A maker of electron microscopes that measure line widths on silicon wafers needs a wafer handling pick and place robot inside its vacuum chamber. The microscope earns only while it measures, so the finished wafer must leave the stage as the next one arrives. The chamber has an inlet place, the stage and an outlet place, all on one circle. The wafer supports are ours and will clear the robot's path.

The robot bolts to the chamber's lid from outside, and its arm may be fitted from inside. A corner of the stage passes under its axis. The host's stop loop must cut drive power without software, and a stop must not drop a wafer.

The maker is a small precision machine shop. Moulds and castings don't pay at this volume, and one fitter builds each robot.

| Item | Target or limit |
|---|---|
| Volume | 60 a year |
| Load | two 200 mm wafers, up to 0.13 kg each |
| Wafer places | 322.7 mm from the axis, 127.6° apart |
| Wafer underside | 221.5 mm below the lid's sealing face |
| Swing | ±100° from park, 120°/s |
| Lift | 5 mm, 15 mm/s |
| Placing repeatability | ±0.2 mm |
| Arm caught while driven | stands 45 N m about the axis |
| Space kept free | 90 mm radius about the axis, from 105 mm below the sealing face |
| Depth below sealing face | 280 mm |
| Height above it | 650 mm |
| Mass | 20 kg |
| Vacuum | 10⁻⁵ mbar |
| Lid | 25 mm thick, 95 mm opening, four M6 on a 150 mm circle, O-ring 106 x 5 |
| Supplies | 48 V DC, 150 W continuous; dry air at 6 bar; 15-way D-sub |
| Cost | €9,000 in parts, machining and fitting |

The designer's answer:

## One exchange, one swing

The three places lie on one circle, 127.6° apart. Two hooks at that same angle can stand under the inlet wafer and the stage wafer together, lift both, swing 127.6° and set both down. That uses ±63.8° of the ±100° swing. A single hook would need several trips.

| Choice | Alternative | Why it loses |
|---|---|---|
| Rigid arm, one rotation | Elbow arm | Adds joints and belts in the vacuum, though every place has the same radius |
| Lift only the inner shaft and arm, about 2 kg | Lift the whole robot | Moves up to 20 kg on outside guides |
| Air cylinder | Second servo and screw | Only two heights are needed; cost decides |
| Seal built into the bearing housing | Bought rotary feedthrough | Pays for a second housing and bearings |

## Reaching down past the stage

A straight shaft down to the wafers would cross the stage's corner. The shaft therefore ends 88 mm below the sealing face. A radial bracket carries a 138 mm pillar, and the V of blades hangs from its foot. With the arm lowered, the shaft's end is at 93 mm. Below that, nothing comes nearer the axis than 102 mm.

The wafer rides at 219 mm with the arm up and 224 mm with it down, which is 2.5 mm either side of its place. Spare thread on the cylinder rod adjusts this height.

## Turning torque

The motor's speed is reduced 50:1, so its inertia counts 2,500 times. The rear handwheel gives ½ x 0.124 kg x 0.043² x 2,500 = 0.29 kg m². The armature, wave generator and loaded arm bring the total to an estimated 0.64 kg m².

At 5 rad/s² the swing needs 0.64 x 5 = 3.2 N m. The wafer then sees about 2.2 m/s² sideways, counting the turn itself, so its pads need a friction coefficient of 0.22.

| Link | Gives |
|---|---|
| 57 mm brushed servo, 0.4 N m, 1.2 peak | x 50 x 0.75 = 15 N m, 45 peak |
| Single-disc coupling, keyed | 25 N m, 50 peak |
| Sleeve clamp, one M6 at about 10 kN | at least 0.15 x 10 kN x 37 mm = 56 N m |
| Four 16 mm posts | 148 N each at 45 N m, 34 MPa in bending |

The surplus covers bearing drag and magnetic fluid that has stiffened at rest. A strain wave reducer suits the placing target: 5 arcminutes of play, usual in a planetary one, would be 0.47 mm at the hook.

Two 7008 angular contact bearings stand 31 mm apart. Even with 2.2 kg hung 145 mm off the axis, the moment is 3.1 N m, or about 100 N at each bearing.

## When a swing runs on

Limit sensors cut the drive at 102°. A 12 mm pin meets a polyurethane buffer at 106° and metal at 130°. At full speed the swing holds ½ x 0.64 x 2.09² = 1.4 J. At an estimated 160 N/mm the buffer gives 4.2 mm and the pin sees 27 N m.

If the drive and the limit circuit fail together at peak torque, the estimate is 97 N m. That exceeds the coupling's 50 N m, and the coupling must then be changed. This stays open: either coupling and reducer must be rated for 97 N m, or the buyer must agree to such a repair.

## Sealing a turn and a 5 mm slide

A magnetic fluid seal takes the rotation without rubbing. Each pole ring has seven teeth at about 0.2 bar, so either ring can hold the atmosphere. The hollow shaft is magnetic 420 stainless, because the field closes through it. The housing is non-magnetic 304.

The lift shaft slides inside the hollow shaft, in a bronze bush and a preloaded ball spline. An edge-welded bellows that turns with both seals the slide. The spline carries the torque, so the coupling never sees the stroke.

The 25 mm cylinder turns with the shaft, which saves a thrust bearing but needs slack tubes. Raising must beat about 80 N of atmosphere on the bellows and 25 N of weight. The rod side gives 412 mm² x 0.6 MPa = 247 N.

## Holding the wafers

Each blade is 4 mm 7075 plate with three pads. As a 20 x 4 mm strip, 192 mm long, it sags about 0.4 mm under a 0.13 kg wafer. Shims of 0.5 mm at the tip pad and 0.2 mm at the middle pad level the wafer.

FKM rings on the pads grip by friction, so the vacuum side needs no gripper. Acetal pads are cheap to turn, but their outgassing must be proved.

Blind screws are slotted, and cross holes or grooves open the counterbores that neighbours would shut. No pocket then leaks air into the chamber for hours.

## Materials and processes at 60 a year

Every piece made in the shop comes from bar, plate or sheet, with no casting or mould.

| Pieces | Material | Process and what it asks |
|---|---|---|
| Flange housing | stainless 304 | turned from hollow bar; seal and bearings share one bore |
| Hollow shaft | stainless 420 | bored, turned, hardened under the seal, ground |
| Pole rings | stainless 430 | turned, ducts milled |
| Spacers, posts, stop pin | stainless 303 | turned |
| Guide bush | phosphor bronze | turned, pressed in |
| Hub, hub cap | stainless 304 | milled, with a keyway in the cap |
| End collar | stainless 304 | turned |
| Bracket, pillar, yoke, V holder, clamp bars | aluminium 6061-T6 | milled; dowels in a hole and a slot; pillar eased by hand to a tap fit in the yoke |
| Blades | aluminium 7075-T6 | milled from stress-relieved plate |
| Front plate | aluminium 6061-T6 | milled |
| Rear plate, stop ring, sleeve, adapter, retainer, rear disc | aluminium 6061-T6 | turned, then drilled or milled |
| Drive cap | steel C45 | turned, keyway milled |
| Pads | acetal | turned |
| Buffers | polyurethane (TPU) | milled from plate |
| Box, cover, carrier, plug bracket, flag disc | aluminium 5052-H32 | laser cut, bent where needed |
| Valve bracket | stainless 304 | laser cut, bent |
| Distribution board | FR4 | etched, soldered |

Bearings, spline set, bellows, reducer, motor, coupling, cylinder, valve and motion control unit are bought.

## Air, wires and the stop loop

Two 4 mm tubes bow from the fixed valve to the turning cylinder. The reed switch leads are clipped to the sleeve and tied to a post, so only the loop between flexes. The valve's leads are cut to length; one of them passes between the valve and the housing.

The stop loop drops two force-guided relays. They open the 48 V at two contacts in series and brake the motor through a 47 ohm resistor. The double-solenoid valve keeps its position unpowered and the air stays on, so the wafers stay up.

With the armature, the braking circuit has about 50 ohm. At 0.2 N m/A it gives (0.2 x 50)² / 50 = 2 N m for each rad/s of the arm. From full speed the arm runs on by 2.09 x 0.64 / 2 = 0.67 rad, or 38°. It has 42° between the outermost working position and the buffer, and a smaller resistor would only brake harder. A relay delay of 30 ms or a tenth more inertia would use up the difference, so both must be measured and the resistor chosen to suit. The wafer sees about 2.5 m/s² at first, which needs a friction coefficient of 0.26. Each N m of drag adds 0.5 m/s² to the braking.

## Building and service

Bearings, seal and shaft go into the housing first, then the lift shaft and bellows, and the seal is leak tested. Front plate, stops, sleeve, cylinder and coupling follow.

The reducer has 0.4 mm of diametral play round its pilot. It is bolted down only after the clamped coupling has centred it. The arm is built aside and clamped on last, from inside the chamber; the screws draw its hub cap on to the key in the lift shaft. The rear disc winds the arm back by hand after a limit trip.

## Check against the brief

| Target | Verdict |
|---|---|
| 60 a year | no hard tooling to wait for; shop and fitting hours for more than one robot a week have to be added up |
| Two wafers, 0.13 kg each | weight met: 1.3 N x 192 mm / 53 mm³ = 5 MPa in the blade; three pads each; grip to be tested |
| Places | met: hook centres at 322.7 mm, 127.6° apart |
| Wafer height | met: 2.5 mm above and below, after setting |
| Swing, 120°/s | met: sensors at 102°; motor at 1,000 rpm, which takes 0.2 x 105 = 21 V of the 48 V |
| Lift, 15 mm/s | 5 mm met; speed set by restrictors, to be tested |
| ±0.2 mm | to be tested |
| 45 N m, arm caught | to be tested; the sums below hold. The hub's four clamp screws alone would hold about 0.15 x 10 kN x 16 mm = 24 N m, so a parallel key locks the hub to the lift shaft. With 0.12 mm of play along 35 mm of pillar the yoke could twist and move a hook by 0.12 / 35 x 290 = 1 mm, so the pillar is a tap fit in the yoke's slot |
| Free space | met: 102 mm radius against 90; shaft end at 93 mm against 105 |
| Depth | met: 253 mm of 280 with the arm lowered |
| Height | met: 577 mm of 650 |
| Mass | about 15 kg estimated, perhaps 17, of 20; to be weighed |
| Vacuum | to be tested, the acetal first |
| Lid | met: the valve's leads, which would hang 32 mm below the flange face if left slack, are cut to length and stay about 80 mm above it; 86 mm retainer in the 95 mm opening; four M6 holes on 150 mm and a groove for the 106 x 5 O-ring; arm screws centred at least 13 mm below the lid |
| Supplies | met: 2 A x 48 V + 10 W = 106 W of 150 W continuous, through the 15-way D-sub; the lift runs on 6 bar. Short peaks are higher, up to 6 A x 48 V + 10 W = 298 W, and the buyer must confirm that the supply gives them |
| Stop loop | not met at a buffer, where the wafers will probably slide. The rest is to be tested on the finished board: relay contacts cut the power; wafers stay up while air lasts, but may slide on their pads as the motor brakes. The resistor is estimated to stop the arm in 38° of the 42° before the buffer, which isn't proved yet; the pads must be shown to hold at a friction coefficient of 0.26, and at what drag adds |
| €9,000 | not costed; the air lift, built-in seal, acetal pads and lack of tooling serve it, but parts and hours have to be priced before release |

One trade-off remains: the handwheel makes up nearly half the turning inertia. Loss of air is a hazard still unsolved. If the air supply fails, the arm sinks 5 mm, and in mid-swing its wafers could strike a support. A pilot-operated check valve at the cylinder's raising port would hold it up; the model has none yet.

## A caught arm and sliding wafers

At the hub, 45 N m / 8 mm = 5.6 kN bears on about 20 x 2 mm of the key's flank in the hub cap. That is 140 MPa, and 304 yields at about 200. The cap passes the torque to the hub by shifting 45 N m / 34 mm = 1.3 kN between its two pairs of screws, each pair tightened to about 5 kN.

At the yoke, 45 N m / 0.323 m = 139 N on a hook gives 139 N x 290 mm = 40 N m about the pillar. The slot takes it as 40 N m / 23 mm = 1.7 kN on 14 x 2 mm of each flank, or 62 MPa on average. The ball spline carries the same 45 N m, and its maker has to confirm the rating.

The tests of the caught arm and of the pads' grip under braking hold up the robot's release. So does the miss at a buffer, until the buyer accepts it or it is cured.

At a buffer the wafers see 27 / 0.64 x 0.323 = 13.6 m/s², which needs a friction coefficient of 1.4, so they will probably slide. A question for the buyer: may a wafer be lost when a swing runs on that far? If not, softer buffers with more travel, or pads that hold the wafer's edge, have to be worked out; the model has neither.

design.py (build123d, millimetres) builds the pieces and their assembly, and ends with product, the parts list, where each made piece names the folder of its shop programs. Its other words: bodies: what moves as one, the first standing still; joins: how the copies of a body hold; joints: a tree, each at 0 in the pose drawn; stops: copies that meet at the end of a range; couples: gears, screws, belts and cables; cables: drawn only; order: each copy with the way it comes from, and how far; show: about six seconds of the product at work; stands: false if it is held, hung or bolted down; mounted: what a wall, door or bench holds; edge: stands at a table's edge; part_of: the larger machine; in_place: wound, tied or threaded where it sits; yearly: how many are made in a year; spec: the ratings, loads, sizes and flows of such a product; drives: what moves each axis; tools: tool points with their payload; unit: two parts of one bought reducer or screw. Part 1 of 4:

FILE: design.py
"""Wafer pick and place robot (internal transfer unit) of a line-width electron microscope.

The shaft lies along y. The flange's sealing face is y = 0, the arm is in the vacuum at -y, the drive in the air at +y.
A hollow shaft turns in the flange housing. It carries the air cylinder, which slides the lift shaft and the arm 5 mm.
Angles are counted from +x toward +z.
"""
from math import acos, asin, cos, degrees, hypot, pi, radians, sin, tan
from typing import NamedTuple

from build123d import *


# ---------------------------------------------------------------- axes
AXIS_HEIGHT = 88
SWING = 100  # each way; the limit sensors cut the drive at 102
BUFFER_MEET, STOP_MEET = 106, 130  # there the stop pin meets a buffer, and then the stop ring's metal
STROKE = 5
RATIO = 50
EDGE = 0.5  # lead-in on bores, spigots and shaft ends
SLIP = 0.04  # comes off the shaft of a sliding fit
PRESS = 0.04  # goes on the shaft of a press fit
BEARING_GRIP = 0.012  # k5
KEY_GRIP = 0.015  # of a P9 keyway; it is drawn on the key
DOWEL_TRAVEL, DOWEL_PLAY = 1, 0.03  # of two dowels, one stands in a slot so much longer and wider than it, which points at the other

# ---------------------------------------------------------------- flange housing, seal and bearings
FLANGE_D, FLANGE_T, FLANGE_FLAT = 168, 9, 74
CHAMBER_CIRCLE = 150
CHAMBER_RING, CHAMBER_CORD = 106, 5
GROOVE_D, GROOVE_W, GROOVE_DEPTH = CHAMBER_RING + 1, 6.4, 3.8  # the ring is stretched on to the groove's inner wall
COLLAR_D, COLLAR_END, COLLAR_SLOPE, COLLAR_BLENDS = 116, 26, 4, (0.8, 2)
HOUSING_D, HOUSING_L = 104, 97
PILOT_D, PILOT_L = 76, 3
HOUSING_CIRCLE = 92
LIGHTENING_D, LIGHTENING_L, LIGHTENING_CIRCLE, LIGHTENING_SPREAD = 11, 75, 89, 20  # holes in the wall, on the air side under the front plate
LIP_T, SOCKET_ROOM = 3, 70  # behind the bearings' lip, a size 8 lock-nut socket (68 across) reaches the shaft nut
RAMP, RAMP_L = 0.8, 2.2  # 20 degrees, wherever a pole's O-ring enters the bore
BEARING_BORE, BEARING_D, BEARING_W = 40, 68, 15  # 7008
SPACER_L, SPACER_BORE, INNER_SPACER_D = 16, 61, 47
SEAL_D, SEAL_GAP = 45, 0.1  # magnetic fluid fills the gap under the teeth
POLE_L, POLE_TEETH, POLE_PITCH, POLE_GROOVE = 10, 7, 1.4, 1  # 0.2 bar a tooth: either ring holds the atmosphere
POLE_CORD, POLE_RING_ROOT, POLE_RING_W = 2.5, 64, 3.4
MAGNET_D, MAGNET_BORE, MAGNET_L, MAGNET_PLAY = 63, 52, 6, 0.2
POLE_RIM = 1  # centres the magnet
DUCT_W, DUCT_DEPTH, DUCT_START = 4, 1, 24.4  # two in each pole lead the guard vacuum past the magnet to the shaft
RETAINER_D, RETAINER_T, RETAINER_CIRCLE = 86, 8, 77
RETAINER_WEB, RETAINER_SPIGOT, RETAINER_GAP = 2.5, 4, 0.8  # the gap lets its screws clamp poles, spacers and bearings
POLE_Y = (RETAINER_SPIGOT, RETAINER_SPIGOT + POLE_L + MAGNET_L)
PORT_Y, PORT_SEAT, PORT_THREAD, BLEED_D = POLE_Y[1] - MAGNET_L / 2, 1, 10, 4
GALLERY_W = 5.6  # the bleed hole opens into this recess, where no O-ring touches its edge
SPACER_Y = (POLE_Y[1] + POLE_L, POLE_Y[1] + POLE_L + SPACER_L + BEARING_W)
BEARING_Y = tuple(y + SPACER_L for y in SPACER_Y)
LIP_Y = BEARING_Y[1] + BEARING_W

# ---------------------------------------------------------------- shafts and bellows
SHAFT_FLANGE_D, SHAFT_NOSE, SHAFT_FLANGE_T = 64, -9, 6
SHAFT_THREAD_END, SHAFT_PITCH = 103, 1.5  # M40 x 1.5 for a size 8 bearing nut
SHAFT_TAIL_D, SHAFT_END, SHAFT_BORE = 37, 146, 24.5
BUSH_D, BUSH_L, BUSH_VENT = 26, 20, (2, 11)  # the bellows breathes through the bush's groove and the spline nut
SPLINE_D, SPLINE_NUT_D, SPLINE_NUT_L, SPLINE_NUT_BORE = 20, 30, 50, 20.5  # size 20 ball spline
SPLINE_NUT_FIT = 0.01  # h5 in a ground H6 seat, which leaves the maker's preload as it is
TRACK_R, TRACK_DEPTH, TRACK_START = 2, 1, 84
KEY_W, KEY_L, KEY_DEPTH = 4, 25, 2.5  # DIN 6885, in the spline nut and a slot through the hollow shaft
KEY_Y, KEY_FLOOR = SHAFT_END - SPLINE_NUT_L / 2, SPLINE_NUT_D / 2 - KEY_DEPTH
DOG_Y, DOG_D, DOG_L, DOG_SCREW_L = 128, 3.9, 3, 12  # ISO 4028; its dog enters the slot, clocks the sleeve and keeps the key down
BELLOWS_FLANGE_D, BELLOWS_FLANGE_T, BELLOWS_CIRCLE = 60, 4, 52
BELLOWS_D, BELLOWS_BORE, BELLOWS_PITCH, BELLOWS_WAVES = 40, 27, 1.5, 8
NOSE_D, NOSE_T, LINER_L = 34, 6, 10
NOSE_SEAT_D, NOSE_SEAT_L, NOSE_RAMP_L = 17, 4, 1.4  # larger than the hub's seat, so the O-ring passes the keyway untouched
LIFT_SHOULDER = SHAFT_NOSE - BELLOWS_FLANGE_T - BELLOWS_PITCH * BELLOWS_WAVES
SEAT_D = 16
SEAT_KEY_W, SEAT_KEY_L, SEAT_KEY_DEPTH, CAP_KEYWAY = 5, 28, 3, 2.3  # DIN 6885, between the lift shaft and the hub cap
STUD_D, STUD_END = 8, -88

# ---------------------------------------------------------------- cage
PLATE_D, FRONT_PLATE_T, FRONT_PLATE_W, REAR_PLATE_T = 168, 10, 140, 12
POST_D, POST_L, POST_CIRCLE = 16, 183, 152
POST_PILOT_D, POST_PILOT_L = 10, 3
CAGE_Y = HOUSING_L + FRONT_PLATE_T
REAR_PLATE_Y = CAGE_Y + POST_L
RING_D, RING_T, RING_HIGH, RING_CIRCLE = 130, 17, 31, 110
RING_BORE = 64
STOP_SECTOR, STOP_INSIDE = (21, 159), 33
# A buffer gives 160 N/mm over 16.7 mm. The 1.4 J of a swing at full speed take 4.2 mm (27 N m), with the rated torque still on 7.1 mm (45 N m),
# and with the peak torque 15.2 mm (97 N m; that needs the drive and the limit circuit to fail together, and the coupling is then changed).
BUFFER_INSIDE, BUFFER_OUTSIDE, BUFFER_T, BUFFER_NOSE, BUFFER_TAIL = 34, 48, 10, 22, 84  # radii, thickness and angles
EAR_W, EAR_R, EAR_ROOT = 9, 53.5, 3.5  # its screw stands beside the tail, outside the pin's path
SEAT_PLAY, RUNWAY_CORNER = 0.3, 8  # the buffers' seats, and the runways of the pin's tip under them
SENSOR_SECTOR, SENSOR_INSIDE = (199, 247), 48
SENSOR_ANGLES = (115, 211, 234)  # home, and the two limits
SENSOR_R, SENSOR_SCREWS, SENSOR_TAB_T, SENSOR_L, SENSOR_TOP = 59, 15, 3, 22, 66
FLAG_T, FLAG_ROOT_R, FLAG_R, FLAG_SECTOR = 1.5, 52, 59, (-24, 109)
TIE_MOUNT_X, TIE_MOUNT_FLOOR = 27.5, 2
TIE_Y, LEAD_TIE_Y, LEAD_D = (197, 202), 259, 3

# ---------------------------------------------------------------- cylinder, sleeve and coupling
CYLINDER_W, CYLINDER_L, CYLINDER_CORNER, CYLINDER_SCREWS = 40, 44.5, 5, 26  # compact cylinder, 25 bore
CYLINDER_BORE, PISTON_L, COVER_T = 25, 18, 11
CYLINDER_PORTS = (8, CYLINDER_L - 8)
ROD_D, ROD_L, ROD_THREAD, ROD_PITCH, ROD_NUT_T = 10, 27.5, 22, 1.25, 5  # M10 x 1.25
ROD_SPARE, ROD_FLATS, ROD_FLATS_L = 2, 8, 4.5  # spare thread sets the arm's height
REED_X, REED_W, REED_L, REED_Y, REED_LIP, REED_MOUTH = 4, 4, 16, (11.5, 16.5), 0.8, 2.8
SLEEVE_D, SLEEVE_END = 58, 222
SLEEVE_Y, SLEEVE_BORE, SLEEVE_HUB_D = 118, 24, 62
SLEEVE_CIRCLE, FLAG_Y = 76, 151
SLEEVE_FLANGE_D, SLEEVE_FLANGE_T = 98, 10  # seats the stop pin against the drive's peak torque and the blow
CLAMP_X, CLAMP_Y, CLAMP_SEAT, CLAMP_SEAT_W = 24, 129.5, 8, 11
SLIT_W, CROSS_SLIT_Y = 1.5, 138.5
POCKET_Y, POCKET_R, POCKET_PLAY, POCKET_STEP = 163, 8.5, 0.25, 2.5
WINDOW_Y, WINDOW_L, WINDOW_W = 193, 38, 21
LEAD_WINDOW, LEAD_WINDOW_W, LEAD_WINDOW_TOP = (158, 212), 16, -15  # the reed switches are set and changed through it
CLIP_Y, CLIP_SEAT, CLIP_X, CLIP_W, CLIP_T = 217, -27.5, -8.5, 9.5, 1.1  # a P-clip grips both leads under the sleeve
STOP_R, STOP_PIN_D, STOP_PIN_L, STOP_PIN_GRIP = 40, 12, 26, 0.02
STOP_HEAD_D, STOP_HEAD_T, STOP_HEAD_SEAT = 14, 1, (14.5, 1.1)  # the pin's head is shut in between the sleeve and the flag disc
CAP_T, DRIVE_D = 6.5, 20
CAP_CIRCLE, CAP_SPREAD, CAP_SEATS, STUB_L = 49, 16, (10.5, 3.2), 22.5
COUPLING_D, COUPLING_L, COUPLING_HUB, COUPLING_NECK, COUPLING_WEB = 52, 50, 12, 4, 6
COUPLING_SCREW_R, COUPLING_ANGLES, COUPLING_FLAT, COUPLING_SEAT = 14.5, (68, -22), 16.5, 13
DRIVE_KEY_W, DRIVE_KEY_L, DRIVE_KEY_DEPTH, DRIVE_KEY_END, HUB_KEYWAY = 6, 16, 3.5, 2, 2.8  # DIN 6885, one in each hub
CYLINDER_Y = SLEEVE_END - CYLINDER_L
LIFT_END = CYLINDER_Y - ROD_L + ROD_THREAD - ROD_SPARE - ROD_NUT_T
COUPLING_Y = SLEEVE_END + CAP_T + 0.5

# ---------------------------------------------------------------- reducer and motor
REDUCER_Y = REAR_PLATE_Y + REAR_PLATE_T
REDUCER_W, REDUCER_FLANGE_T, REDUCER_SCREWS, REDUCER_PILOT = 92, 14, 75, 60
REDUCER_FLOAT = 0.4  # round its pilot: it is bolted down where the clamped coupling centres it
REDUCER_NECK_D, REDUCER_NECK_END, REDUCER_D, REDUCER_L = 78, 40, 85, 85
NAMEPLATE_ANGLES, NAMEPLATE_Y, NAMEPLATE_T, NAMEPLATE_CORNER, RIVET_ANGLES, RIVET_D = (50, 100), (20, 35), 0.6, 2, (62, 88), 3
RIB_PITCH, RIB_W, RIBS, REDUCER_SHAFT_L = 9, 6, 3, 45
OUTPUT_BEARING_D, OUTPUT_BEARING_W, OUTPUT_BEARING_Y = 42, 12, (2, 24)
FLEXSPLINE_D, FLEXSPLINE_WALL, FLEXSPLINE_Y, GEAR_Y, GEAR_W, RIGID_RING_D = 51, 0.8, 44, 66, 12, 68
INPUT_D, INPUT_BEARING_D, INPUT_BEARING_W, INPUT_BEARING_Y = 20, 32, 7, 79  # it locates the wave generator both ways
INPUT_END, INPUT_SCREW_Y, INPUT_SCREW_L = 95, 90.5, 6  # a set screw locks the hub on the motor shaft's flat
SPRING_WASHER_T, POST_WASHER_T = 2, 1.6
ADAPTER_Y = REDUCER_Y + REDUCER_L
ADAPTER_D, ADAPTER_L, ADAPTER_CONE, ADAPTER_CIRCLE = 92, 21, 8, 76
ADAPTER_PILOT, ADAPTER_RECESS, ADAPTER_WEB = 68, 56, 8
ACCESS_D, ACCESS_SPOT = 6, (8, 3.5)  # the key reaches that set screw from below
MOTOR_Y = ADAPTER_Y + ADAPTER_L
MOTOR_D, MOTOR_BODY_L, MOTOR_L, MOTOR_CAP_T = 57, 102, 148, 3
MOTOR_PILOT, MOTOR_CIRCLE, MOTOR_SHAFT_D, MOTOR_SHAFT_L, MOTOR_FLAT = 25, 39, 8, 30, 3.5
MOTOR_BEARING_D, MOTOR_BEARING_W, MOTOR_BEARING_Y, ROTOR_D = 22, 7, (3, 122), 36
COMMUTATOR_D, COMMUTATOR_L, BRUSH_W, BRUSH_L, BRUSH_CAP_D, BRUSH_CAP_DEPTH = 20, 12, 6, 9, 13, 3
MOTOR_PLUG_Y, MOTOR_PLUG_ANGLES, MOTOR_EARS = 114, (12, 192), (50, 170, 290)
OUTLET_W, OUTLET_Y, OUTLET_TOP, OUTLET_BLEND, MOTOR_CAP_SEAM = 22, 80, 39, 8, 0.8
DISC_D, DISC_T, DISC_HUB_D, DISC_HUB_L = 86, 8, 24, 9
DISC_Y = MOTOR_Y + MOTOR_L + MOTOR_CAP_T + 1

# ---------------------------------------------------------------- arm
HUB_W, HUB_L, HUB_TOP, HUB_CORNER, HUB_SPLIT, HUB_SLOT = 44, 35, 25, 4.5, 0.5, 2
HUB_SCREW_X, HUB_SCREW_Y, KEY_SCREW_Y, KEY_SCREW_L = 17, (7, 28), 12, 25
CAP_EAR, CAP_BELLY, CAP_BELLY_W = 13, 24, 25
HUB_Y = LIFT_SHOULDER - NOSE_T - HUB_L
END_COLLAR_D, END_COLLAR_BORE, END_COLLAR_T, WASHER_T = 34, 8.5, 3, 1.6
ARM_W, BRACKET_T, BRACKET_TONGUE, BRACKET_LEDGE, BRACKET_TOP = 20, 25, 14, 106, 169
BRACKET_Y, BRACKET_FOOT, BRACKET_SCREWS = HUB_Y + 1, HUB_TOP - HUB_SLOT, (6.5, 18.5)
PILLAR_LOW, PILLAR_HIGH, PILLAR_L, PILLAR_FOOT = 109, 145, 138, 15
PILLAR_Y = BRACKET_Y + BRACKET_T - BRACKET_TONGUE
PILLAR_SCREW_Z, PILLAR_DOWEL_Z, YOKE_SCREW_Z = (116, 162), (124, 154), (117, 133)
PILLAR_FILLET, FLUTE_W, FLUTE_START, FLUTE_DEPTH = 6.5, 7, 22, 5
SIDE_FLUTE_Z, SIDE_FLUTE_START, SIDE_FLUTE_DEPTH = 126, 12, 3
YOKE_W, YOKE_LOW, YOKE_BLOCK_LOW, YOKE_TOP, YOKE_L, YOKE_SLOT, YOKE_WING_T, NOTCH_R = 55, 102, 110, 152, 38, 2, 8, 4.5
BLADE_Y = PILLAR_Y - PILLAR_L + YOKE_SLOT - YOKE_L  # the blades' face away from the flange
V_APEX, V_ANGLE, SHANK_W, BLADE_T = 107.5, 25, 20, 4
HOLDER_T, HOLDER_END, HOLDER_BEVEL, HOLDER_END_BEVEL = 20, 59, 13, 2
BAR_T, BAR_END, BAR_BEVEL = 8, 107.5, 3.5
BLADE_SCREWS, BLADE_DOWELS = (40.5, 67.5, 94.5), (51, 81)  # along the shank from the apex of the V
HOLDER_DOWEL_DEPTH, BRACKET_DOWEL_DEPTH = 4, 6.5
CROWN, CROWN_R, CROWN_RISE, CROWN_FALL = (197.5, 187.5), 37, 62, -32
THROAT, THROAT_R, THROAT_RISE = (199.5, 192.5), 16, 68
HOOK, HOOK_R, HOOK_W, HOOK_OPEN, TIP_L = (289.5, 142.5), 52, 10, 55, 22
PAD_SPOTS = ((344, 130), (262, 98.5), (256.5, 186))
PAD_D, PAD_BASE, PAD_L, PAD_NECK, PAD_LIP = 8, 3.5, 4.7, (4.2, 0.9), 4.7
PAD_SHIMS = (0.5, 0.2, 0)  # tip, middle, heel: they make up the blade's sag, so that a wafer of 53 to 130 g lies level within 0.2
VENT_W, VENT_DEPTH = 3, 1  # a groove under the V holder vents the yoke's counterbores
HUB_VENT_D, HUB_VENT_Z, DOWEL_VENT_D, DOWEL_VENT_Y = 4, 11.5, 2, 8.5  # cross holes vent the hub's counterbores and the pillar's dowel holes
PAD_RING, PAD_CORD = 4, 1.5  # the wafer rides on these O-rings, by friction

# ---------------------------------------------------------------- valve, plugs, board and box
VALVE_AT = (83.5, 88, 13.5)  # middle of its rear face
VALVE_W, VALVE_DEPTH, VALVE_BODY, VALVE_PILOT, VALVE_COIL, VALVE_PLUG = 10, 20, 19, 28.5, 40.5, 56
VALVE_BLOCK, VALVE_BLOCK_T, VALVE_SCREW_Z, VALVE_PORTS, VALVE_OUTLETS = 11.5, 7, 15.5, (-9.6, 0, 9.6), (6.5, -3.5)
SEAM, VALVE_COIL_SEAM = 0.4, -8
VALVE_BRACKET_T, VALVE_BRACKET_L, VALVE_BRACKET_SCREW_Z = 2, 18, 14
SHEET_T = 1.5  # also the inner radius of its bends
PLUG_BRACKET_T, PLUG_BRACKET_W, PLUG_BRACKET_L, PLUG_BRACKET_LOW, PLUG_LEG_W, PLUG_LEG_TOP, PLUG_WALL_TOP = 2, 55, 42, -88, 30, -47, -66
PLUG_BRACKET_SCREWS = ((6, -57), (24, -53))
HOST_PLUG, DSUB15_SCREWS, DSUB15_CUTOUT = (31, -74), 33.3, (28.8, 11.4)  # D-sub 15, IEC 60807 shell size 2, and its panel cut-out
DSUB15_FLANGE, DSUB15_MOUTH, DSUB15_REAR = (39.1, 12.5), (25.2, 8.4), (27.5, 10.7)  # the same standard
DSUB_FLANGE_T, DSUB_WALL, DSUB_REAR_L, DSUB_CUPS_L, DSUB_SLOPE, DSUB_CORNER, DSUB_PITCH = 1, 0.4, 4.5, 8, 10, 2, (2.74, 2.84)
LOCK_HIGH, LOCK_STEM, LOCK_THREAD, JACK_THREAD = 6, 12, 5.2, 4.5  # female screw locks, level with the shells
CARRIER_T, CARRIER_L, CARRIER_LIP, CARRIER_LIP_L = 2, 127, 14, 100
CARRIER_SCREW_Z = (-36, 0, 30)
BOARD_Y, BOARD_Z, BOARD_L, BOARD_W, BOARD_T, STANDOFF_L = 166, -6, 108, 96, 1.6, 8
BOARD_HOLES = ((49, 41), (-49, 41), (49, -41), (-49, -41), (24, -8))
CONTROL_SOCKET, DSUB25_SCREWS, DSUB25_HIGH = (38, -16), 47.1, 13  # D-sub 25
SENSOR_SOCKETS, REED_SOCKETS, HOST_SOCKET = ((32, 39), (18, 39), (4, 39)), ((-18, 39), (-32, 39)), (-18, -39)
SIGNAL_PITCH, POWER_PITCH, HOST_PINS, PLUG_HIGH = 2.5, 3.96, 11, 13  # JST XH and VH
BOX_X, BOX_W, BOX_L, BOX_LOW, BOX_TOP, BOX_LIP = -47, 60, 95, -73, 84, 25
BOX_MOUNTS, BOX_SCREW_X, BOX_SCREW_Z = ((-66, 25), (-66, -25)), -91, (64, -53)
BOX_LIP_PLAY = 0.3  # a side, between the cover's lips and the chassis
BOX_VENTS, BOX_VENT_L, BOX_VENT_W = (25, 50), 36, 4
BOX_NOTCHES, BOX_NOTCH_DEPTH = ((25, 4), (50, 2), (75, 4)), 3  # place and width, in the top and bottom edges of the chassis
LINK_GLAND = (28, 54)
MOTOR_GLAND = (-66, -48)  # the motor's cable runs in under the drive to its plug, which faces the front wall 18 mm away
DRIVER_H, DRIVER_L, DRIVER_T, DRIVER_BASE, DRIVER_AT, DRIVER_STUDS = 129, 66, 25, 2.5, (58.5, 0), (44, 120)
DRIVER_PLUG_X, DRIVER_PLUG_L, DRIVER_PLUG_Z = 11, 6, (8, 32)  # the motor's plug
DRIVER_LINK_T, DRIVER_LINK_Y, DRIVER_LINK_Z = 8, (-24, -8), (-10, 30)  # the link's plug

# ---------------------------------------------------------------- sketching and drilling
X, Y, Z = Vector(1, 0, 0), Vector(0, 1, 0), Vector(0, 0, 1)
PITCH = {2: 0.4, 2.5: 0.45, 3: 0.5, 4: 0.7, 5: 0.8, 6: 1, 8: 1.25}
CLEARANCE = {2: 2.4, 2.5: 2.9, 3: 3.4, 4: 4.5, 5: 5.5, 6: 6.6, 8: 9}
HEAD = {2: 3.8, 2.5: 4.5, 3: 5.5, 4: 7, 5: 8.5, 6: 10, 8: 13}
COUNTERBORE = {3: 6, 4: 7.5, 5: 9.5, 6: 11}
DRILL_ANGLE = 140


def front(y):
    """The plane at y, with x and z as its coordinates; it faces the arm."""
    return Plane.XZ.offset(-y)


def polar(r, angle, centre=(0, 0)):
    return centre[0] + r * cos(radians(angle)), centre[1] + r * sin(radians(angle))


def at_y(y, spots):
    return [(x, y, z) for x, z in spots]


def radial(r, angle, y):
    return at_y(y, [polar(r, angle)])[0]


def outward(angle):
    return Vector(radial(1, angle, 0))


def circle_of(count, diameter, first=45):
    return [polar(diameter / 2, first + 360 * k / count) for k in range(count)]


def square_of(side):
    return [(i * side / 2, k * side / 2) for i in (1, -1) for k in (1, -1)]


def crossing(p, angle_p, q, angle_q):
    """Where two lines meet, each given by a point and an angle."""
    (ux, uy), (vx, vy) = polar(1, angle_p), polar(1, angle_q)
    return polar(((q[0] - p[0]) * vy - (q[1] - p[1]) * vx) / (ux * vy - uy * vx), angle_p, p)


def rounded(corners):
    """A face through corners (u, v) or (u, v, radius)."""
    spots, ends, edges = [Vector(c[0], c[1]) for c in corners], [], []
    for k, (spot, corner) in enumerate(zip(spots, corners)):
        back, on = (spots[k - 1] - spot).normalized(), (spots[(k + 1) % len(spots)] - spot).normalized()
        r, half = corner[2] if len(corner) > 2 else 0, acos(back.dot(on)) / 2
        ends.append((spot + back * (r / tan(half)), spot + (back + on).normalized() * (r / sin(half) - r), spot + on * (r / tan(half))))
    for before, (start, middle, end) in zip(ends[-1:] + ends, ends):
        if (start - before[2]).length > 1e-6:
            edges.append(Edge.make_line(before[2], start))
        if (end - start).length > 1e-6:
            edges.append(Edge.make_three_point_arc(start, middle, end))
    face = Face(Wire(edges))
    return face if face.normal_at().Z > 0 else -face


def rectangle(u0, u1, v0, v1, r=0):
    return rounded([(u0, v0, r), (u1, v0, r), (u1, v1, r), (u0, v1, r)])


def slot(u, v, long, wide):
    """Round at both ends, its middle at (u, v), its length along v."""
    return rectangle(u - wide / 2, u + wide / 2, v - long / 2, v + long / 2, wide / 2)


def dowel_slot(d, y, spot, angle):
    """For a dowel at the spot (x, z); its length lies at that angle."""
    return front(y) * Pos(*spot) * slot(0, 0, d + DOWEL_TRAVEL, d + DOWEL_PLAY).rotate(Axis.Z, angle - 90)


def d_shell(long, wide):
    """The outline of a D-sub by its overall sizes, with the long side at +v."""
    top = long / 2 + DSUB_CORNER * (1 / tan(radians(45 - DSUB_SLOPE / 2)) - 1)
    bottom = top - wide * tan(radians(DSUB_SLOPE))
    return rounded([(u, v, DSUB_CORNER) for u, v in ((-top, wide / 2), (top, wide / 2), (bottom, -wide / 2), (-bottom, -wide / 2))])


def sector(r0, r1, angles):
    first, last = angles
    arcs = [Edge.make_three_point_arc(*(polar(r, a) for a in (first, (first + last) / 2, last))) for r in (r0, r1)]
    face = Face(Wire(arcs + [Edge.make_line(polar(r0, a), polar(r1, a)) for a in angles]))
    return face if face.normal_at().Z > 0 else -face


def chamfered(profile):
    """The corners (radius, y) of a turned section that is given as (diameter, y) or (diameter, y, chamfer)."""
    spots, corners = [Vector(p[0] / 2, p[1]) for p in profile], []
    for k, (spot, row) in enumerate(zip(spots, profile)):
        beside = (spots[k - 1], spots[(k + 1) % len(spots)])
        corners += [spot + (other - spot).normalized() * row[2] for other in beside] if len(row) > 2 else [spot]
    return [(c.X, c.Y) for c in corners]


def section(profile):
    return Face(Wire.make_polygon(chamfered(profile)))


def tube(bore, d, y0, y1, edge=EDGE):
    broken = (edge,) if edge else ()
    inside = broken if bore else ()
    return [(bore, y0, *inside), (d, y0, *broken), (d, y1, *broken), (bore, y1, *inside)]


def block(x0, x1, y0, y1, z0, z1):
    return Solid.make_box(x1 - x0, y1 - y0, z1 - z0, Plane((x0, y0, z0)))


def rod(d, start, along, length):
    return Solid.make_cylinder(d / 2, length, Plane(start, z_dir=along))


class Holes(NamedTuple):
    """One row of a piece's hole table."""
    at: list
    along: Vector
    d: float
    depth: float
    through: bool
    tap: float = 0
    pitch: float = 0
    thread: float = 0
    reamed: float = 0  # how deep
    counterbore: tuple = (0, 0)
    countersink: float = 0


def drilled(d, at, along, depth, through=True):
    return Holes(at, along, d, depth, through)


def clear(size, at, along, depth, sunk=0, countersunk=False):
    return Holes(at, along, CLEARANCE[size], depth, True, counterbore=(COUNTERBORE[size], sunk) if sunk else (0, 0), countersink=2.24 * size * countersunk)


def tapped(size, at, along, thread, through=False, pitch=0):
    pitch = pitch or PITCH[size]
    return Holes(at, along, round(size - pitch, 2), thread if through else thread + 3 * pitch, through, size, pitch, thread)


def reamed(d, at, along, depth, through=False):
    return Holes(at, along, d - 0.2, depth if through else depth + 1, through, reamed=depth)


def drill(*table):
    """Cuts the rows of a hole table from the piece that is being built."""
    for h in table:
        point = 0 if h.through else h.d / 2 / tan(radians(DRILL_ANGLE / 2))
        steps = [s for s in (h.counterbore, (h.tap, h.thread), (h.d + 0.2, h.reamed), (h.d, h.depth)) if s[0] and s[1]]
        side, top = [(0, 0)], 0
        for d, depth in steps:
            if depth > top:
                side, top = side + [(d / 2, top), (d / 2, depth)], depth
        if h.countersink:
            side[1:2] = [(h.countersink / 2, 0), (h.d / 2, (h.countersink - h.d) / 2)]
        tool = Solid.revolve(Face(Wire.make_polygon([(r, 0, z) for r, z in side + [(0, top + point)]])), 360, Axis.Z)
        add([tool.moved(Plane(spot, z_dir=h.along).location) for spot in h.at], mode=Mode.SUBTRACT)


def turned(profile, *table):
    with BuildPart() as piece:
        revolve(section(profile), Axis.Y)
        drill(*table)
    return piece.part


def shank(along, across, side=1):
    """A spot (x, z) on one leg of the V."""
    x, z = polar(across, V_ANGLE + 90, polar(along, V_ANGLE, (0, V_APEX)))
    return side * x, z


def on_shanks(y, stations, sides=(1, -1)):
    return at_y(y, [shank(s, 0, side) for side in sides for s in stations])


# ---------------------------------------------------------------- flange housing, seal and bearings
GALLERY = [(BEARING_D, PORT_Y - GALLERY_W / 2 - RAMP_L), (BEARING_D + 2 * RAMP, PORT_Y - GALLERY_W / 2), (BEARING_D + 2 * RAMP, PORT_Y + GALLERY_W / 2),
           (BEARING_D, PORT_Y + GALLERY_W / 2 + RAMP_L)]
HOUSING = [(BEARING_D + 2 * RAMP, 0), (FLANGE_D, 0, EDGE), (FLANGE_D, FLANGE_T, EDGE), (COLLAR_D, FLANGE_T), (COLLAR_D, COLLAR_END),
           (HOUSING_D, COLLAR_END + COLLAR_SLOPE),
           (HOUSING_D, HOUSING_L, EDGE), (PILOT_D - SLIP, HOUSING_L), (PILOT_D - SLIP, HOUSING_L + PILOT_L, EDGE), (SOCKET_ROOM, HOUSING_L + PILOT_L, EDGE),
           (SOCKET_ROOM, LIP_Y + LIP_T), (SPACER_BORE, LIP_Y + LIP_T, EDGE), (SPACER_BORE, LIP_Y), (BEARING_D, LIP_Y), *reversed(GALLERY), (BEARING_D, RAMP_L)]
HOUSING_BLENDS = dict(zip(((COLLAR_D, FLANGE_T), (HOUSING_D, COLLAR_END + COLLAR_SLOPE)), COLLAR_BLENDS))
HOUSING_HOLES = dict(
    chamber=clear(6, at_y(FLANGE_T, circle_of(4, CHAMBER_CIRCLE)), -Y, FLANGE_T, sunk=1),
    jacks=tapped(4, at_y(0, circle_of(4, CHAMBER_CIRCLE, 180)[:3]), Y, FLANGE_T, True),
    retainer=tapped(4, at_y(0, circle_of(4, RETAINER_CIRCLE)), Y, 10),
    plate=tapped(6, at_y(HOUSING_L, circle_of(6, HOUSING_CIRCLE, 0)), -Y, 14),
    lightening=drilled(LIGHTENING_D, at_y(HOUSING_L, [spot for k in (1, -1) for spot in circle_of(6, LIGHTENING_CIRCLE, k * LIGHTENING_SPREAD)]), -Y,
                       LIGHTENING_L, False),
    port=tapped(8, [(COLLAR_D / 2, PORT_Y, 0)], -X, PORT_THREAD, pitch=1)._replace(counterbore=(14, PORT_SEAT)),  # guard vacuum between the poles
    bleed=drilled(BLEED_D, [(COLLAR_D / 2 - PORT_THREAD, PORT_Y, 0)], -X, (COLLAR_D - BEARING_D) / 2 - PORT_THREAD + 1))


def make_flange_housing():
    with BuildPart() as piece:
        revolve(rounded([(r, y, HOUSING_BLENDS.get((2 * r, y), 0)) for r, y in chamfered(HOUSING)]), Axis.Y)
        split(bisect_by=Plane.XY.offset(FLANGE_FLAT), keep=Keep.BOTTOM)
        with BuildSketch(front(0)):  # groove for the chamber's O-ring
            Circle(GROOVE_D / 2 + GROOVE_W)
            Circle(GROOVE_D / 2, mode=Mode.SUBTRACT)
        extrude(amount=-GROOVE_DEPTH, mode=Mode.SUBTRACT)
        drill(*HOUSING_HOLES.values())
    return piece.part


RETAINER = [(BEARING_D, -RETAINER_T, EDGE), (RETAINER_D, -RETAINER_T, EDGE), (RETAINER_D, -RETAINER_GAP, EDGE),
            (BEARING_D - SLIP, -RETAINER_GAP), (BEARING_D - SLIP, RETAINER_SPIGOT, EDGE),
            (SEAL_D + 2, RETAINER_SPIGOT, EDGE), (SEAL_D + 2, -RETAINER_WEB, EDGE), (BEARING_D, -RETAINER_WEB)]
RETAINER_HOLES = clear(4, at_y(-RETAINER_T, circle_of(4, RETAINER_CIRCLE)), Y, RETAINER_T)


def make_seal_retainer():
    return turned(RETAINER, RETAINER_HOLES)


def pole_profile():
    bore, d, ring = SEAL_D + 2 * SEAL_GAP, BEARING_D - SLIP, [(POLE_L + k * POLE_RING_W) / 2 for k in (-1, 1)]
    profile = [(bore, 0, 0.3), (d, 0, EDGE), (d, ring[0]), (POLE_RING_ROOT, ring[0]), (POLE_RING_ROOT, ring[1]), (d, ring[1]),
               (d, POLE_L + POLE_RIM, EDGE), (MAGNET_D + MAGNET_PLAY, POLE_L + POLE_RIM, 0.3), (MAGNET_D + MAGNET_PLAY, POLE_L), (bore, POLE_L, 0.3)]
    for k in range(POLE_TEETH - 1, 0, -1):
        far, near = (POLE_L / 2 + (k - POLE_TEETH / 2) * POLE_PITCH + way * POLE_GROOVE / 2 for way in (1, -1))
        profile += [(bore, far), (bore + 2, far), (bore + 2, near), (bore, near)]
    return profile


POLE = pole_profile()
OUTER_SPACER = tube(SPACER_BORE, BEARING_D - 2 * SLIP, 0, SPACER_L)
INNER_SPACER = tube(BEARING_BORE + 2 * SLIP, INNER_SPACER_D, 0, SPACER_L)
BUSH = tube(SPLINE_D + SLIP + PRESS, BUSH_D + PRESS, 0, BUSH_L)  # its bore closes as it is pressed in


def duct(side):
    return rectangle(-DUCT_W / 2, DUCT_W / 2, side * DUCT_START, side * (BEARING_D / 2 + DUCT_W), DUCT_W / 2).rotate(Axis.Z, -90)


def make_pole_ring():
    with BuildPart() as piece:
        revolve(section(POLE), Axis.Y)
        for side in (1, -1):
            extrude(front(POLE_L + POLE_RIM) * duct(side), amount=POLE_RIM + DUCT_DEPTH, mode=Mode.SUBTRACT)
    return piece.part


def make_outer_spacer():
    return turned(OUTER_SPACER)


def make_inner_spacer():
    return turned(INNER_SPACER)


def make_guide_bush():
    with BuildPart() as piece:
        revolve(section(BUSH), Axis.Y)
        add(block(-BUSH_VENT[0] / 2, BUSH_VENT[0] / 2, 0, BUSH_L, 0, BUSH_VENT[1]), mode=Mode.SUBTRACT)
    return piece.part


# ---------------------------------------------------------------- shafts
SHAFT_RELIEF, BEARING_SEAT = (LIP_Y - 4, LIP_Y - 1), BEARING_BORE + BEARING_GRIP
HOLLOW_SHAFT = [(BUSH_D, SHAFT_NOSE, EDGE), (SHAFT_FLANGE_D, SHAFT_NOSE, EDGE), (SHAFT_FLANGE_D, SHAFT_NOSE + SHAFT_FLANGE_T, EDGE),
                (SEAL_D, SHAFT_NOSE + SHAFT_FLANGE_T, 1),
                (SEAL_D, BEARING_Y[0], EDGE), (BEARING_SEAT, BEARING_Y[0]), (BEARING_SEAT, SHAFT_RELIEF[0], 0.3), (SHAFT_TAIL_D + 0.6, SHAFT_RELIEF[0]),
                (SHAFT_TAIL_D + 0.6, SHAFT_RELIEF[1]),
                (BEARING_BORE, SHAFT_RELIEF[1]), (BEARING_BORE, SHAFT_THREAD_END - SHAFT_PITCH), (SHAFT_TAIL_D - SLIP, SHAFT_THREAD_END),
                (SHAFT_TAIL_D - SLIP, SHAFT_END, EDGE),
                (SPLINE_NUT_D, SHAFT_END, EDGE), (SPLINE_NUT_D, SHAFT_END - SPLINE_NUT_L), (SHAFT_BORE, SHAFT_END - SPLINE_NUT_L),
                (SHAFT_BORE, SHAFT_NOSE + BUSH_L), (BUSH_D, SHAFT_NOSE + BUSH_L)]
HOLLOW_SHAFT_HOLES = tapped(4, at_y(SHAFT_NOSE, circle_of(4, BELLOWS_CIRCLE)), Y, SHAFT_FLANGE_T, True)


def key_slot():
    """On the -x side, at the floor of the spline nut's keyway."""
    return Plane.ZY.offset(KEY_FLOOR) * slot(0, KEY_Y, KEY_L, KEY_W)


def make_hollow_shaft():
    with BuildPart() as piece:
        revolve(section(HOLLOW_SHAFT), Axis.Y)
        extrude(key_slot(), amount=SHAFT_TAIL_D, mode=Mode.SUBTRACT)
        drill(HOLLOW_SHAFT_HOLES)
    return piece.part


STUD_RELIEF = (HUB_Y - 2.5, HUB_Y + 0.5)
LIFT_SHAFT = [(0, STUD_END), (STUD_D, STUD_END, 0.9), (STUD_D, STUD_RELIEF[0]), (STUD_D - 1.8, STUD_RELIEF[0]), (STUD_D - 1.8, STUD_RELIEF[1]),
              (SEAT_D, STUD_RELIEF[1], EDGE),
              (SEAT_D, LIFT_SHOULDER - NOSE_SEAT_L - NOSE_RAMP_L), (NOSE_SEAT_D, LIFT_SHOULDER - NOSE_SEAT_L), (NOSE_SEAT_D, LIFT_SHOULDER),
              (SPLINE_D, LIFT_SHOULDER, 0.3), (SPLINE_D, LIFT_END, EDGE), (0, LIFT_END)]
LIFT_SHAFT_HOLE = tapped(ROD_D, [(0, LIFT_END, 0)], -Y, ROD_THREAD - 2, pitch=ROD_PITCH)
TRACK_Z = SPLINE_D / 2 - TRACK_DEPTH + TRACK_R
SEAT_KEY_Y, SEAT_KEY_FLOOR = HUB_Y + HUB_L / 2, SEAT_D / 2 - SEAT_KEY_DEPTH


def make_lift_shaft():
    """The spline's own shaft, with tracks hardened to 58 HRC and ground to suit its nut; the spline's maker finishes the ends to order."""
    with BuildPart() as piece:
        revolve(section(LIFT_SHAFT), Axis.Y)
        for side in (1, -1):  # ball tracks
            add(rod(2 * TRACK_R, (0, TRACK_START, side * TRACK_Z), Y, LIFT_END), mode=Mode.SUBTRACT)
            with Locations((0, TRACK_START, side * TRACK_Z)):
                Sphere(TRACK_R, rotation=(90, 0, 0), mode=Mode.SUBTRACT)
        # the hub's keyway; the key is drawn at its nominal length, and its ends are eased, so that no air is shut in under it
        extrude(Plane.XY.offset(-SEAT_KEY_FLOOR) * slot(0, SEAT_KEY_Y, SEAT_KEY_L, SEAT_KEY_W), amount=-SEAT_D, mode=Mode.SUBTRACT)
        drill(LIFT_SHAFT_HOLE)
    return piece.part


# ---------------------------------------------------------------- cage
POSTS = circle_of(4, POST_CIRCLE)
EDGE_Y, HALF_PLATE = FRONT_PLATE_T / 2, FRONT_PLATE_W / 2
RING_SCREWS = dict(high=[polar(RING_CIRCLE / 2, a) for a in (27, 153)], low=[polar(RING_CIRCLE / 2, a) for a in (260, 333)])
VALVE_BRACKET_SCREWS = [VALVE_AT[2] + k * VALVE_BRACKET_SCREW_Z for k in (1, -1)]


def post_holes(y, along, depth):
    return clear(6, at_y(y, POSTS), along, depth)._replace(counterbore=(POST_PILOT_D, POST_PILOT_L + 0.5))


FRONT_PLATE_HOLES = dict(
    housing=clear(6, at_y(FRONT_PLATE_T, circle_of(6, HOUSING_CIRCLE, 0)), -Y, FRONT_PLATE_T, sunk=6.3),
    posts=post_holes(FRONT_PLATE_T, -Y, FRONT_PLATE_T),
    ring=tapped(5, at_y(FRONT_PLATE_T, RING_SCREWS["high"] + RING_SCREWS["low"]), -Y, FRONT_PLATE_T, True),
    valve=tapped(3, [(HALF_PLATE, EDGE_Y, z) for z in (*VALVE_BRACKET_SCREWS, -29)], -X, 8),
    ties=tapped(3, [(side * TIE_MOUNT_X, EDGE_Y, HALF_PLATE) for side in (1, -1)], -Z, 8),
    carrier=tapped(4, [(-HALF_PLATE, EDGE_Y, z) for z in CARRIER_SCREW_Z], X, 9))


def make_front_plate():
    with BuildPart() as piece:
        with BuildSketch(front(FRONT_PLATE_T)):
            Circle(PLATE_D / 2)
            Rectangle(FRONT_PLATE_W, FRONT_PLATE_W, mode=Mode.INTERSECT)
            Circle(PILOT_D / 2, mode=Mode.SUBTRACT)
        extrude(amount=FRONT_PLATE_T)
        chamfer(piece.edges().filter_by(GeomType.CIRCLE).filter_by(lambda e: abs(e.radius - PILOT_D / 2) < 0.01), EDGE)
        drill(*FRONT_PLATE_HOLES.values())
    return piece.part


REAR_PLATE = tube(REDUCER_PILOT + REDUCER_FLOAT, PLATE_D, 0, REAR_PLATE_T)
REAR_PLATE_HOLES = dict(
    posts=post_holes(0, Y, REAR_PLATE_T),
    reducer=tapped(8, at_y(0, square_of(REDUCER_SCREWS)), Y, REAR_PLATE_T, True),
    box=clear(4, at_y(0, BOX_MOUNTS), Y, REAR_PLATE_T))


def make_rear_plate():
    return turned(REAR_PLATE, *REAR_PLATE_HOLES.values())


POST = [(0, -POST_PILOT_L), (POST_PILOT_D - SLIP, -POST_PILOT_L, EDGE), (POST_PILOT_D - SLIP, 0), (POST_D, 0, 0.3), (POST_D, POST_L, 0.3),
        (POST_PILOT_D - SLIP, POST_L), (POST_PILOT_D - SLIP, POST_L + POST_PILOT_L, EDGE), (0, POST_L + POST_PILOT_L)]
POST_HOLES = [tapped(6, [(0, -POST_PILOT_L, 0)], Y, 20), tapped(6, [(0, POST_L + POST_PILOT_L, 0)], -Y, 20)]


def make_post():
    return turned(POST, *POST_HOLES)


STOP_RING = [(RING_BORE, -PILOT_L, EDGE), (PILOT_D - SLIP, -PILOT_L, EDGE), (PILOT_D - SLIP, 0), (RING_D, 0, EDGE), (RING_D, RING_HIGH), (RING_BORE, RING_HIGH)]
SENSOR_HOLES = [polar(k * SENSOR_SCREWS / 2, a + 90, polar(SENSOR_R, a)) for a in SENSOR_ANGLES for k in (1, -1)]
STOP_ANGLE, SHELF = 270, RING_HIGH - BUFFER_T
BUFFERS = [Pos(0, SHELF, 0), Pos(0, RING_HIGH, 0) * Rot(0, 0, 180)]

EAR = polar(EAR_W / 2, BUFFER_TAIL - 90, polar(EAR_R, BUFFER_TAIL))
BUFFER_HOLE = clear(3, at_y(BUFFER_T, [EAR]), -Y, BUFFER_T)
STOP_RING_HOLES = dict(
    buffers=tapped(3, at_y(SHELF, [(side * EAR[0], EAR[1]) for side in (1, -1)]), -Y, 8),
    high=clear(5, at_y(RING_HIGH, RING_SCREWS["high"]), -Y, RING_HIGH),
    low=clear(5, at_y(RING_T, RING_SCREWS["low"]), -Y, RING_T),
    sensors=tapped(3, at_y(RING_HIGH, SENSOR_HOLES), -Y, 7),
    plug=tapped(3, at_y(RING_T, PLUG_BRACKET_SCREWS), -Y, 8))


def eared_arc(inside, first, play=0):
    """A buffer's body from that angle to its tail, with its ear; with play, its seat."""
    wide = EAR_W + play
    with BuildSketch() as outline:
        add(sector(inside, BUFFER_OUTSIDE + play, (first, BUFFER_TAIL)))
        add(rectangle(STOP_R - wide / 2, EAR_R + EAR_W / 2 + play, -wide, 0, wide / 2).rotate(Axis.Z, BUFFER_TAIL))
        fillet(outline.vertices().sort_by_distance(polar(wide, BUFFER_TAIL - 90, polar(BUFFER_OUTSIDE, BUFFER_TAIL)))[0], EAR_ROOT - play)
    return outline.face()


def buffer_outline():
    """Its nose cradles the pin."""
    with BuildSketch() as outline:
        add(eared_arc(BUFFER_INSIDE, BUFFER_NOSE))
        with Locations(polar(STOP_R, STOP_ANGLE + BUFFER_MEET)):
            Circle(STOP_PIN_D / 2, mode=Mode.SUBTRACT)
    return outline.face()


def runway():
    """The pin's tip runs on under the buffer; the runway's end is the solid stop."""
    end, outside = STOP_ANGLE + STOP_MEET - 360 + degrees(asin(STOP_PIN_D / 2 / STOP_R)), BUFFER_OUTSIDE + SEAT_PLAY
    with BuildSketch() as outline:
        add(sector(STOP_INSIDE - EAR_W, outside, (0, end)))
        fillet(outline.vertices().sort_by_distance(polar(outside, end))[0], RUNWAY_CORNER)
    return outline.face()


def buffer_pockets():
    """Name, outline and depth of the pockets in both ends of the wide sector."""
    pockets = (("a buffer's seat", eared_arc(STOP_INSIDE - EAR_W, 0, SEAT_PLAY), BUFFER_T), ("a runway", runway(), RING_HIGH - RING_T))
    return [(name, front(RING_HIGH) * face, depth) for name, right, depth in pockets for face in (right, right.mirror(Plane.YZ))]


def make_stop_ring():
    """The wide sector seats the buffers and ends the pin's travel; the sectors carry the slotted sensors."""
    with BuildPart() as piece:
        revolve(section(STOP_RING), Axis.Y)
        with BuildSketch(front(RING_HIGH)):
            Circle(RING_D)
            add([sector(STOP_INSIDE, RING_D / 2 + 1, STOP_SECTOR), sector(SENSOR_INSIDE, RING_D / 2 + 1, SENSOR_SECTOR)], mode=Mode.SUBTRACT)
        extrude(amount=RING_HIGH - RING_T, mode=Mode.SUBTRACT)
        for _, face, depth in buffer_pockets():
            extrude(face, amount=depth, dir=-Y, mode=Mode.SUBTRACT)
        drill(*STOP_RING_HOLES.values())
    return piece.part


def make_stop_buffer():
    """Polyurethane, 95 Shore A; its tail and its outer face bear on the stop ring. Turned over, it serves the other end."""
    with BuildPart() as piece:
        extrude(front(BUFFER_T) * buffer_outline(), amount=BUFFER_T, dir=-Y)
        drill(BUFFER_HOLE)
    return piece.part


# ---------------------------------------------------------------- sleeve, flag and drive
SLEEVE_L, SLEEVE_HUB, SLEEVE_RIM = SLEEVE_END - SLEEVE_Y, SHAFT_END - SLEEVE_Y, FLAG_Y - SLEEVE_FLANGE_T - SLEEVE_Y
SLEEVE = [(SHAFT_TAIL_D, 0, EDGE), (SLEEVE_HUB_D, 0, EDGE), (SLEEVE_HUB_D, SLEEVE_RIM), (SLEEVE_FLANGE_D, SLEEVE_RIM, EDGE),
          (SLEEVE_FLANGE_D, FLAG_Y - SLEEVE_Y, EDGE), (SLEEVE_D, FLAG_Y - SLEEVE_Y), (SLEEVE_D, SLEEVE_L, EDGE),
          (SLEEVE_BORE, SLEEVE_L), (SLEEVE_BORE, SLEEVE_HUB), (SHAFT_TAIL_D, SLEEVE_HUB)]
CAP_SCREWS = [polar(CAP_CIRCLE / 2, a + k * CAP_SPREAD) for a in (0, 180, 270) for k in (1, -1)]
CAP_DOWELS, FLAG_SCREWS, STOP_SPOT = circle_of(2, CAP_CIRCLE, 0), circle_of(3, SLEEVE_CIRCLE, 60), polar(STOP_R, STOP_ANGLE)
POCKET_HALF = CYLINDER_W / 2 + POCKET_PLAY
SLEEVE_HOLES = dict(
    cap=tapped(3, at_y(SLEEVE_L, CAP_SCREWS), -Y, 8),
    dowels=reamed(4, at_y(SLEEVE_L, CAP_DOWELS), -Y, 6),
    flag=tapped(4, at_y(SLEEVE_RIM, FLAG_SCREWS), Y, SLEEVE_FLANGE_T, True),
    stop=reamed(STOP_PIN_D, at_y(FLAG_Y - SLEEVE_Y, [STOP_SPOT]), -Y, SLEEVE_FLANGE_T, True)._replace(counterbore=STOP_HEAD_SEAT),
    clip=tapped(3, [(0, CLIP_Y - SLEEVE_Y, CLIP_SEAT)], Z, -CLIP_SEAT - POCKET_HALF, True),
    dog=tapped(6, [(-SLEEVE_HUB_D / 2, DOG_Y - SLEEVE_Y, 0)], X, (SLEEVE_HUB_D - SHAFT_TAIL_D) / 2 + 0.5, True),
    jaw=drilled(CLEARANCE[6], [(CLAMP_X, CLAMP_Y - SLEEVE_Y, -CLAMP_SEAT)], Z, CLAMP_SEAT - 0.5, False),
    clamp=tapped(6, [(CLAMP_X, CLAMP_Y - SLEEVE_Y, 0)], Z, 23, True))
CROSS_SLIT = CROSS_SLIT_Y - SLEEVE_Y


def pocket_outline(inset):
    half, start = POCKET_HALF - inset, POCKET_Y - SLEEVE_Y + inset
    return rounded([(-half, start, POCKET_R), (half, start, POCKET_R), (half, SLEEVE_L + 20), (-half, SLEEVE_L + 20)])


def lead_window():
    return rectangle(-LEAD_WINDOW_W / 2, LEAD_WINDOW_W / 2, *(y - SLEEVE_Y for y in LEAD_WINDOW), LEAD_WINDOW_W / 2)


def clamp_seat():
    half = CLAMP_SEAT_W / 2
    return rectangle(CLAMP_X - half, SLEEVE_HUB_D / 2 + CLAMP_SEAT_W, CLAMP_Y - SLEEVE_Y - half, CLAMP_Y - SLEEVE_Y + half, half)


def clip_seat():
    return rectangle(-SLEEVE_D / 2, SLEEVE_D / 2, CLIP_Y - SLEEVE_Y - CLIP_W / 2 - 2, SLEEVE_L + CLIP_W)


def make_cylinder_sleeve():
    with BuildPart() as piece:
        revolve(section(SLEEVE), Axis.Y)
        for inset, floor in ((0, POCKET_STEP - POCKET_HALF), (POCKET_STEP, -POCKET_HALF)):  # the cylinder's bed, open at the top and the rear
            extrude(Plane.XY.offset(floor) * pocket_outline(inset), amount=SLEEVE_D, mode=Mode.SUBTRACT)
        with BuildSketch(Plane.YZ), Locations((WINDOW_Y - SLEEVE_Y, 0)):
            SlotOverall(WINDOW_L, WINDOW_W)
        extrude(amount=SLEEVE_D, both=True, mode=Mode.SUBTRACT)
        extrude(Plane.XY.offset(LEAD_WINDOW_TOP) * lead_window(), amount=-SLEEVE_D, mode=Mode.SUBTRACT)
        extrude(Plane.XY.offset(-CLAMP_SEAT) * clamp_seat(), amount=-SLEEVE_D, mode=Mode.SUBTRACT)
        extrude(Plane.XY.offset(CLIP_SEAT) * clip_seat(), amount=-SLEEVE_D, mode=Mode.SUBTRACT)
        add([block(0, SLEEVE_D, 0, CROSS_SLIT + SLIT_W, -SLIT_W / 2, SLIT_W / 2), block(0, SLEEVE_D, CROSS_SLIT, CROSS_SLIT + SLIT_W, -SLEEVE_D, SLEEVE_D)],
            mode=Mode.SUBTRACT)
        drill(*SLEEVE_HOLES.values())
    return piece.part


STOP_PIN = [(0, -STOP_PIN_L), (STOP_PIN_D - SLIP, -STOP_PIN_L, EDGE), (STOP_PIN_D - SLIP, -SLEEVE_FLANGE_T - EDGE), (STOP_PIN_D + STOP_PIN_GRIP, -SLEEVE_FLANGE_T),
            (STOP_PIN_D + STOP_PIN_GRIP, -STOP_HEAD_T), (STOP_HEAD_D, -STOP_HEAD_T), (STOP_HEAD_D, 0, 0.3), (0, 0)]


def make_stop_pin():
    """It is pressed in from the flag's side, up to its head."""
    return turned(STOP_PIN)


DRIVE_CAP = [(0, 0), (SLEEVE_D, 0, EDGE), (SLEEVE_D, CAP_T, EDGE), (DRIVE_D, CAP_T), (DRIVE_D, CAP_T + STUB_L, EDGE), (0, CAP_T + STUB_L)]
DRIVE_CAP_HOLES = dict(
    cylinder=clear(5, at_y(CAP_T, square_of(CYLINDER_SCREWS)), -Y, CAP_T)._replace(counterbore=CAP_SEATS),  # the cylinder finds its place on the rod
    sleeve=clear(3, at_y(CAP_T, CAP_SCREWS), -Y, CAP_T, sunk=3.3),
    dowel=reamed(4, at_y(0, CAP_DOWELS[:1]), Y, CAP_T, True))
DRIVE_CAP_SLOT = dowel_slot(4, 0, CAP_DOWELS[1], 0)  # radial, so that both dowels still carry torque


KEY_TURNS = [Rot(0, 270 - a, 0) for a in COUPLING_ANGLES]  # z points through each hub's keyway
DRIVE_KEY_FLOOR = DRIVE_D / 2 - DRIVE_KEY_DEPTH
DRIVE_KEY_Y = (CAP_T + STUB_L - DRIVE_KEY_END - DRIVE_KEY_L / 2, DRIVE_KEY_END + DRIVE_KEY_L / 2 - REDUCER_SHAFT_L)  # on the drive cap, on the reducer


def drive_keyway(hub):
    return KEY_TURNS[hub] * (Plane.XY.offset(DRIVE_KEY_FLOOR) * slot(0, DRIVE_KEY_Y[hub], DRIVE_KEY_L, DRIVE_KEY_W))


def make_drive_cap():
    with BuildPart() as piece:
        revolve(section(DRIVE_CAP), Axis.Y)
        extrude(drive_keyway(0), amount=DRIVE_KEY_W, mode=Mode.SUBTRACT)
        extrude(DRIVE_CAP_SLOT, amount=CAP_T, dir=Y, mode=Mode.SUBTRACT)
        drill(*DRIVE_CAP_HOLES.values())
    return piece.part


FLAG_HOLES = clear(4, at_y(FLAG_T, FLAG_SCREWS), -Y, FLAG_T)


def make_flag_disc():
    """The vane's edges pass the home sensor 6 degrees from the middle, and the limit sensors 4 degrees before the buffers."""
    with BuildPart() as piece:
        with BuildSketch(front(FLAG_T)):
            Circle(FLAG_ROOT_R)
            add(sector(FLAG_ROOT_R - 1, FLAG_R, FLAG_SECTOR))
            Circle(SLEEVE_D / 2 + 0.2, mode=Mode.SUBTRACT)
        extrude(amount=FLAG_T)
        drill(FLAG_HOLES)
    return piece.part


ADAPTER = [(ADAPTER_RECESS, -PILOT_L, EDGE), (ADAPTER_PILOT - SLIP, -PILOT_L, EDGE), (ADAPTER_PILOT - SLIP, 0), (REDUCER_D, 0), (ADAPTER_D, ADAPTER_CONE),
           (ADAPTER_D, ADAPTER_L, EDGE),
           (MOTOR_PILOT, ADAPTER_L, EDGE), (MOTOR_PILOT, ADAPTER_L - ADAPTER_WEB, EDGE), (ADAPTER_RECESS, ADAPTER_L - ADAPTER_WEB)]
ADAPTER_HOLES = dict(
    reducer=clear(4, at_y(ADAPTER_L, circle_of(4, ADAPTER_CIRCLE)), -Y, ADAPTER_L),
    motor=clear(4, at_y(ADAPTER_L, circle_of(4, MOTOR_CIRCLE, 0)), -Y, ADAPTER_WEB))
ACCESS_HOLE = drilled(ACCESS_D, [(0, INPUT_SCREW_Y - REDUCER_L, -ADAPTER_D / 2)], Z, (ADAPTER_D - ADAPTER_RECESS) / 2 + 0.5)._replace(counterbore=ACCESS_SPOT)


def make_motor_adapter():
    return turned(ADAPTER, *ADAPTER_HOLES.values(), ACCESS_HOLE)


DISC_L = DISC_HUB_L + DISC_T
REAR_DISC = [(MOTOR_SHAFT_D, 0, EDGE), (DISC_HUB_D, 0, EDGE), (DISC_HUB_D, DISC_HUB_L), (DISC_D, DISC_HUB_L, EDGE), (DISC_D, DISC_L, EDGE),
             (MOTOR_SHAFT_D, DISC_L, EDGE)]
DISC_HOLE = tapped(4, [(0, DISC_HUB_L / 2, DISC_HUB_D / 2)], -Z, (DISC_HUB_D - MOTOR_SHAFT_D) / 2 + 0.6, True)


def make_rear_disc():
    return turned(REAR_DISC, DISC_HOLE)


# ---------------------------------------------------------------- arm
CLAMP_SCREWS = [(side * HUB_SCREW_X, y) for side in (1, -1) for y in HUB_SCREW_Y]
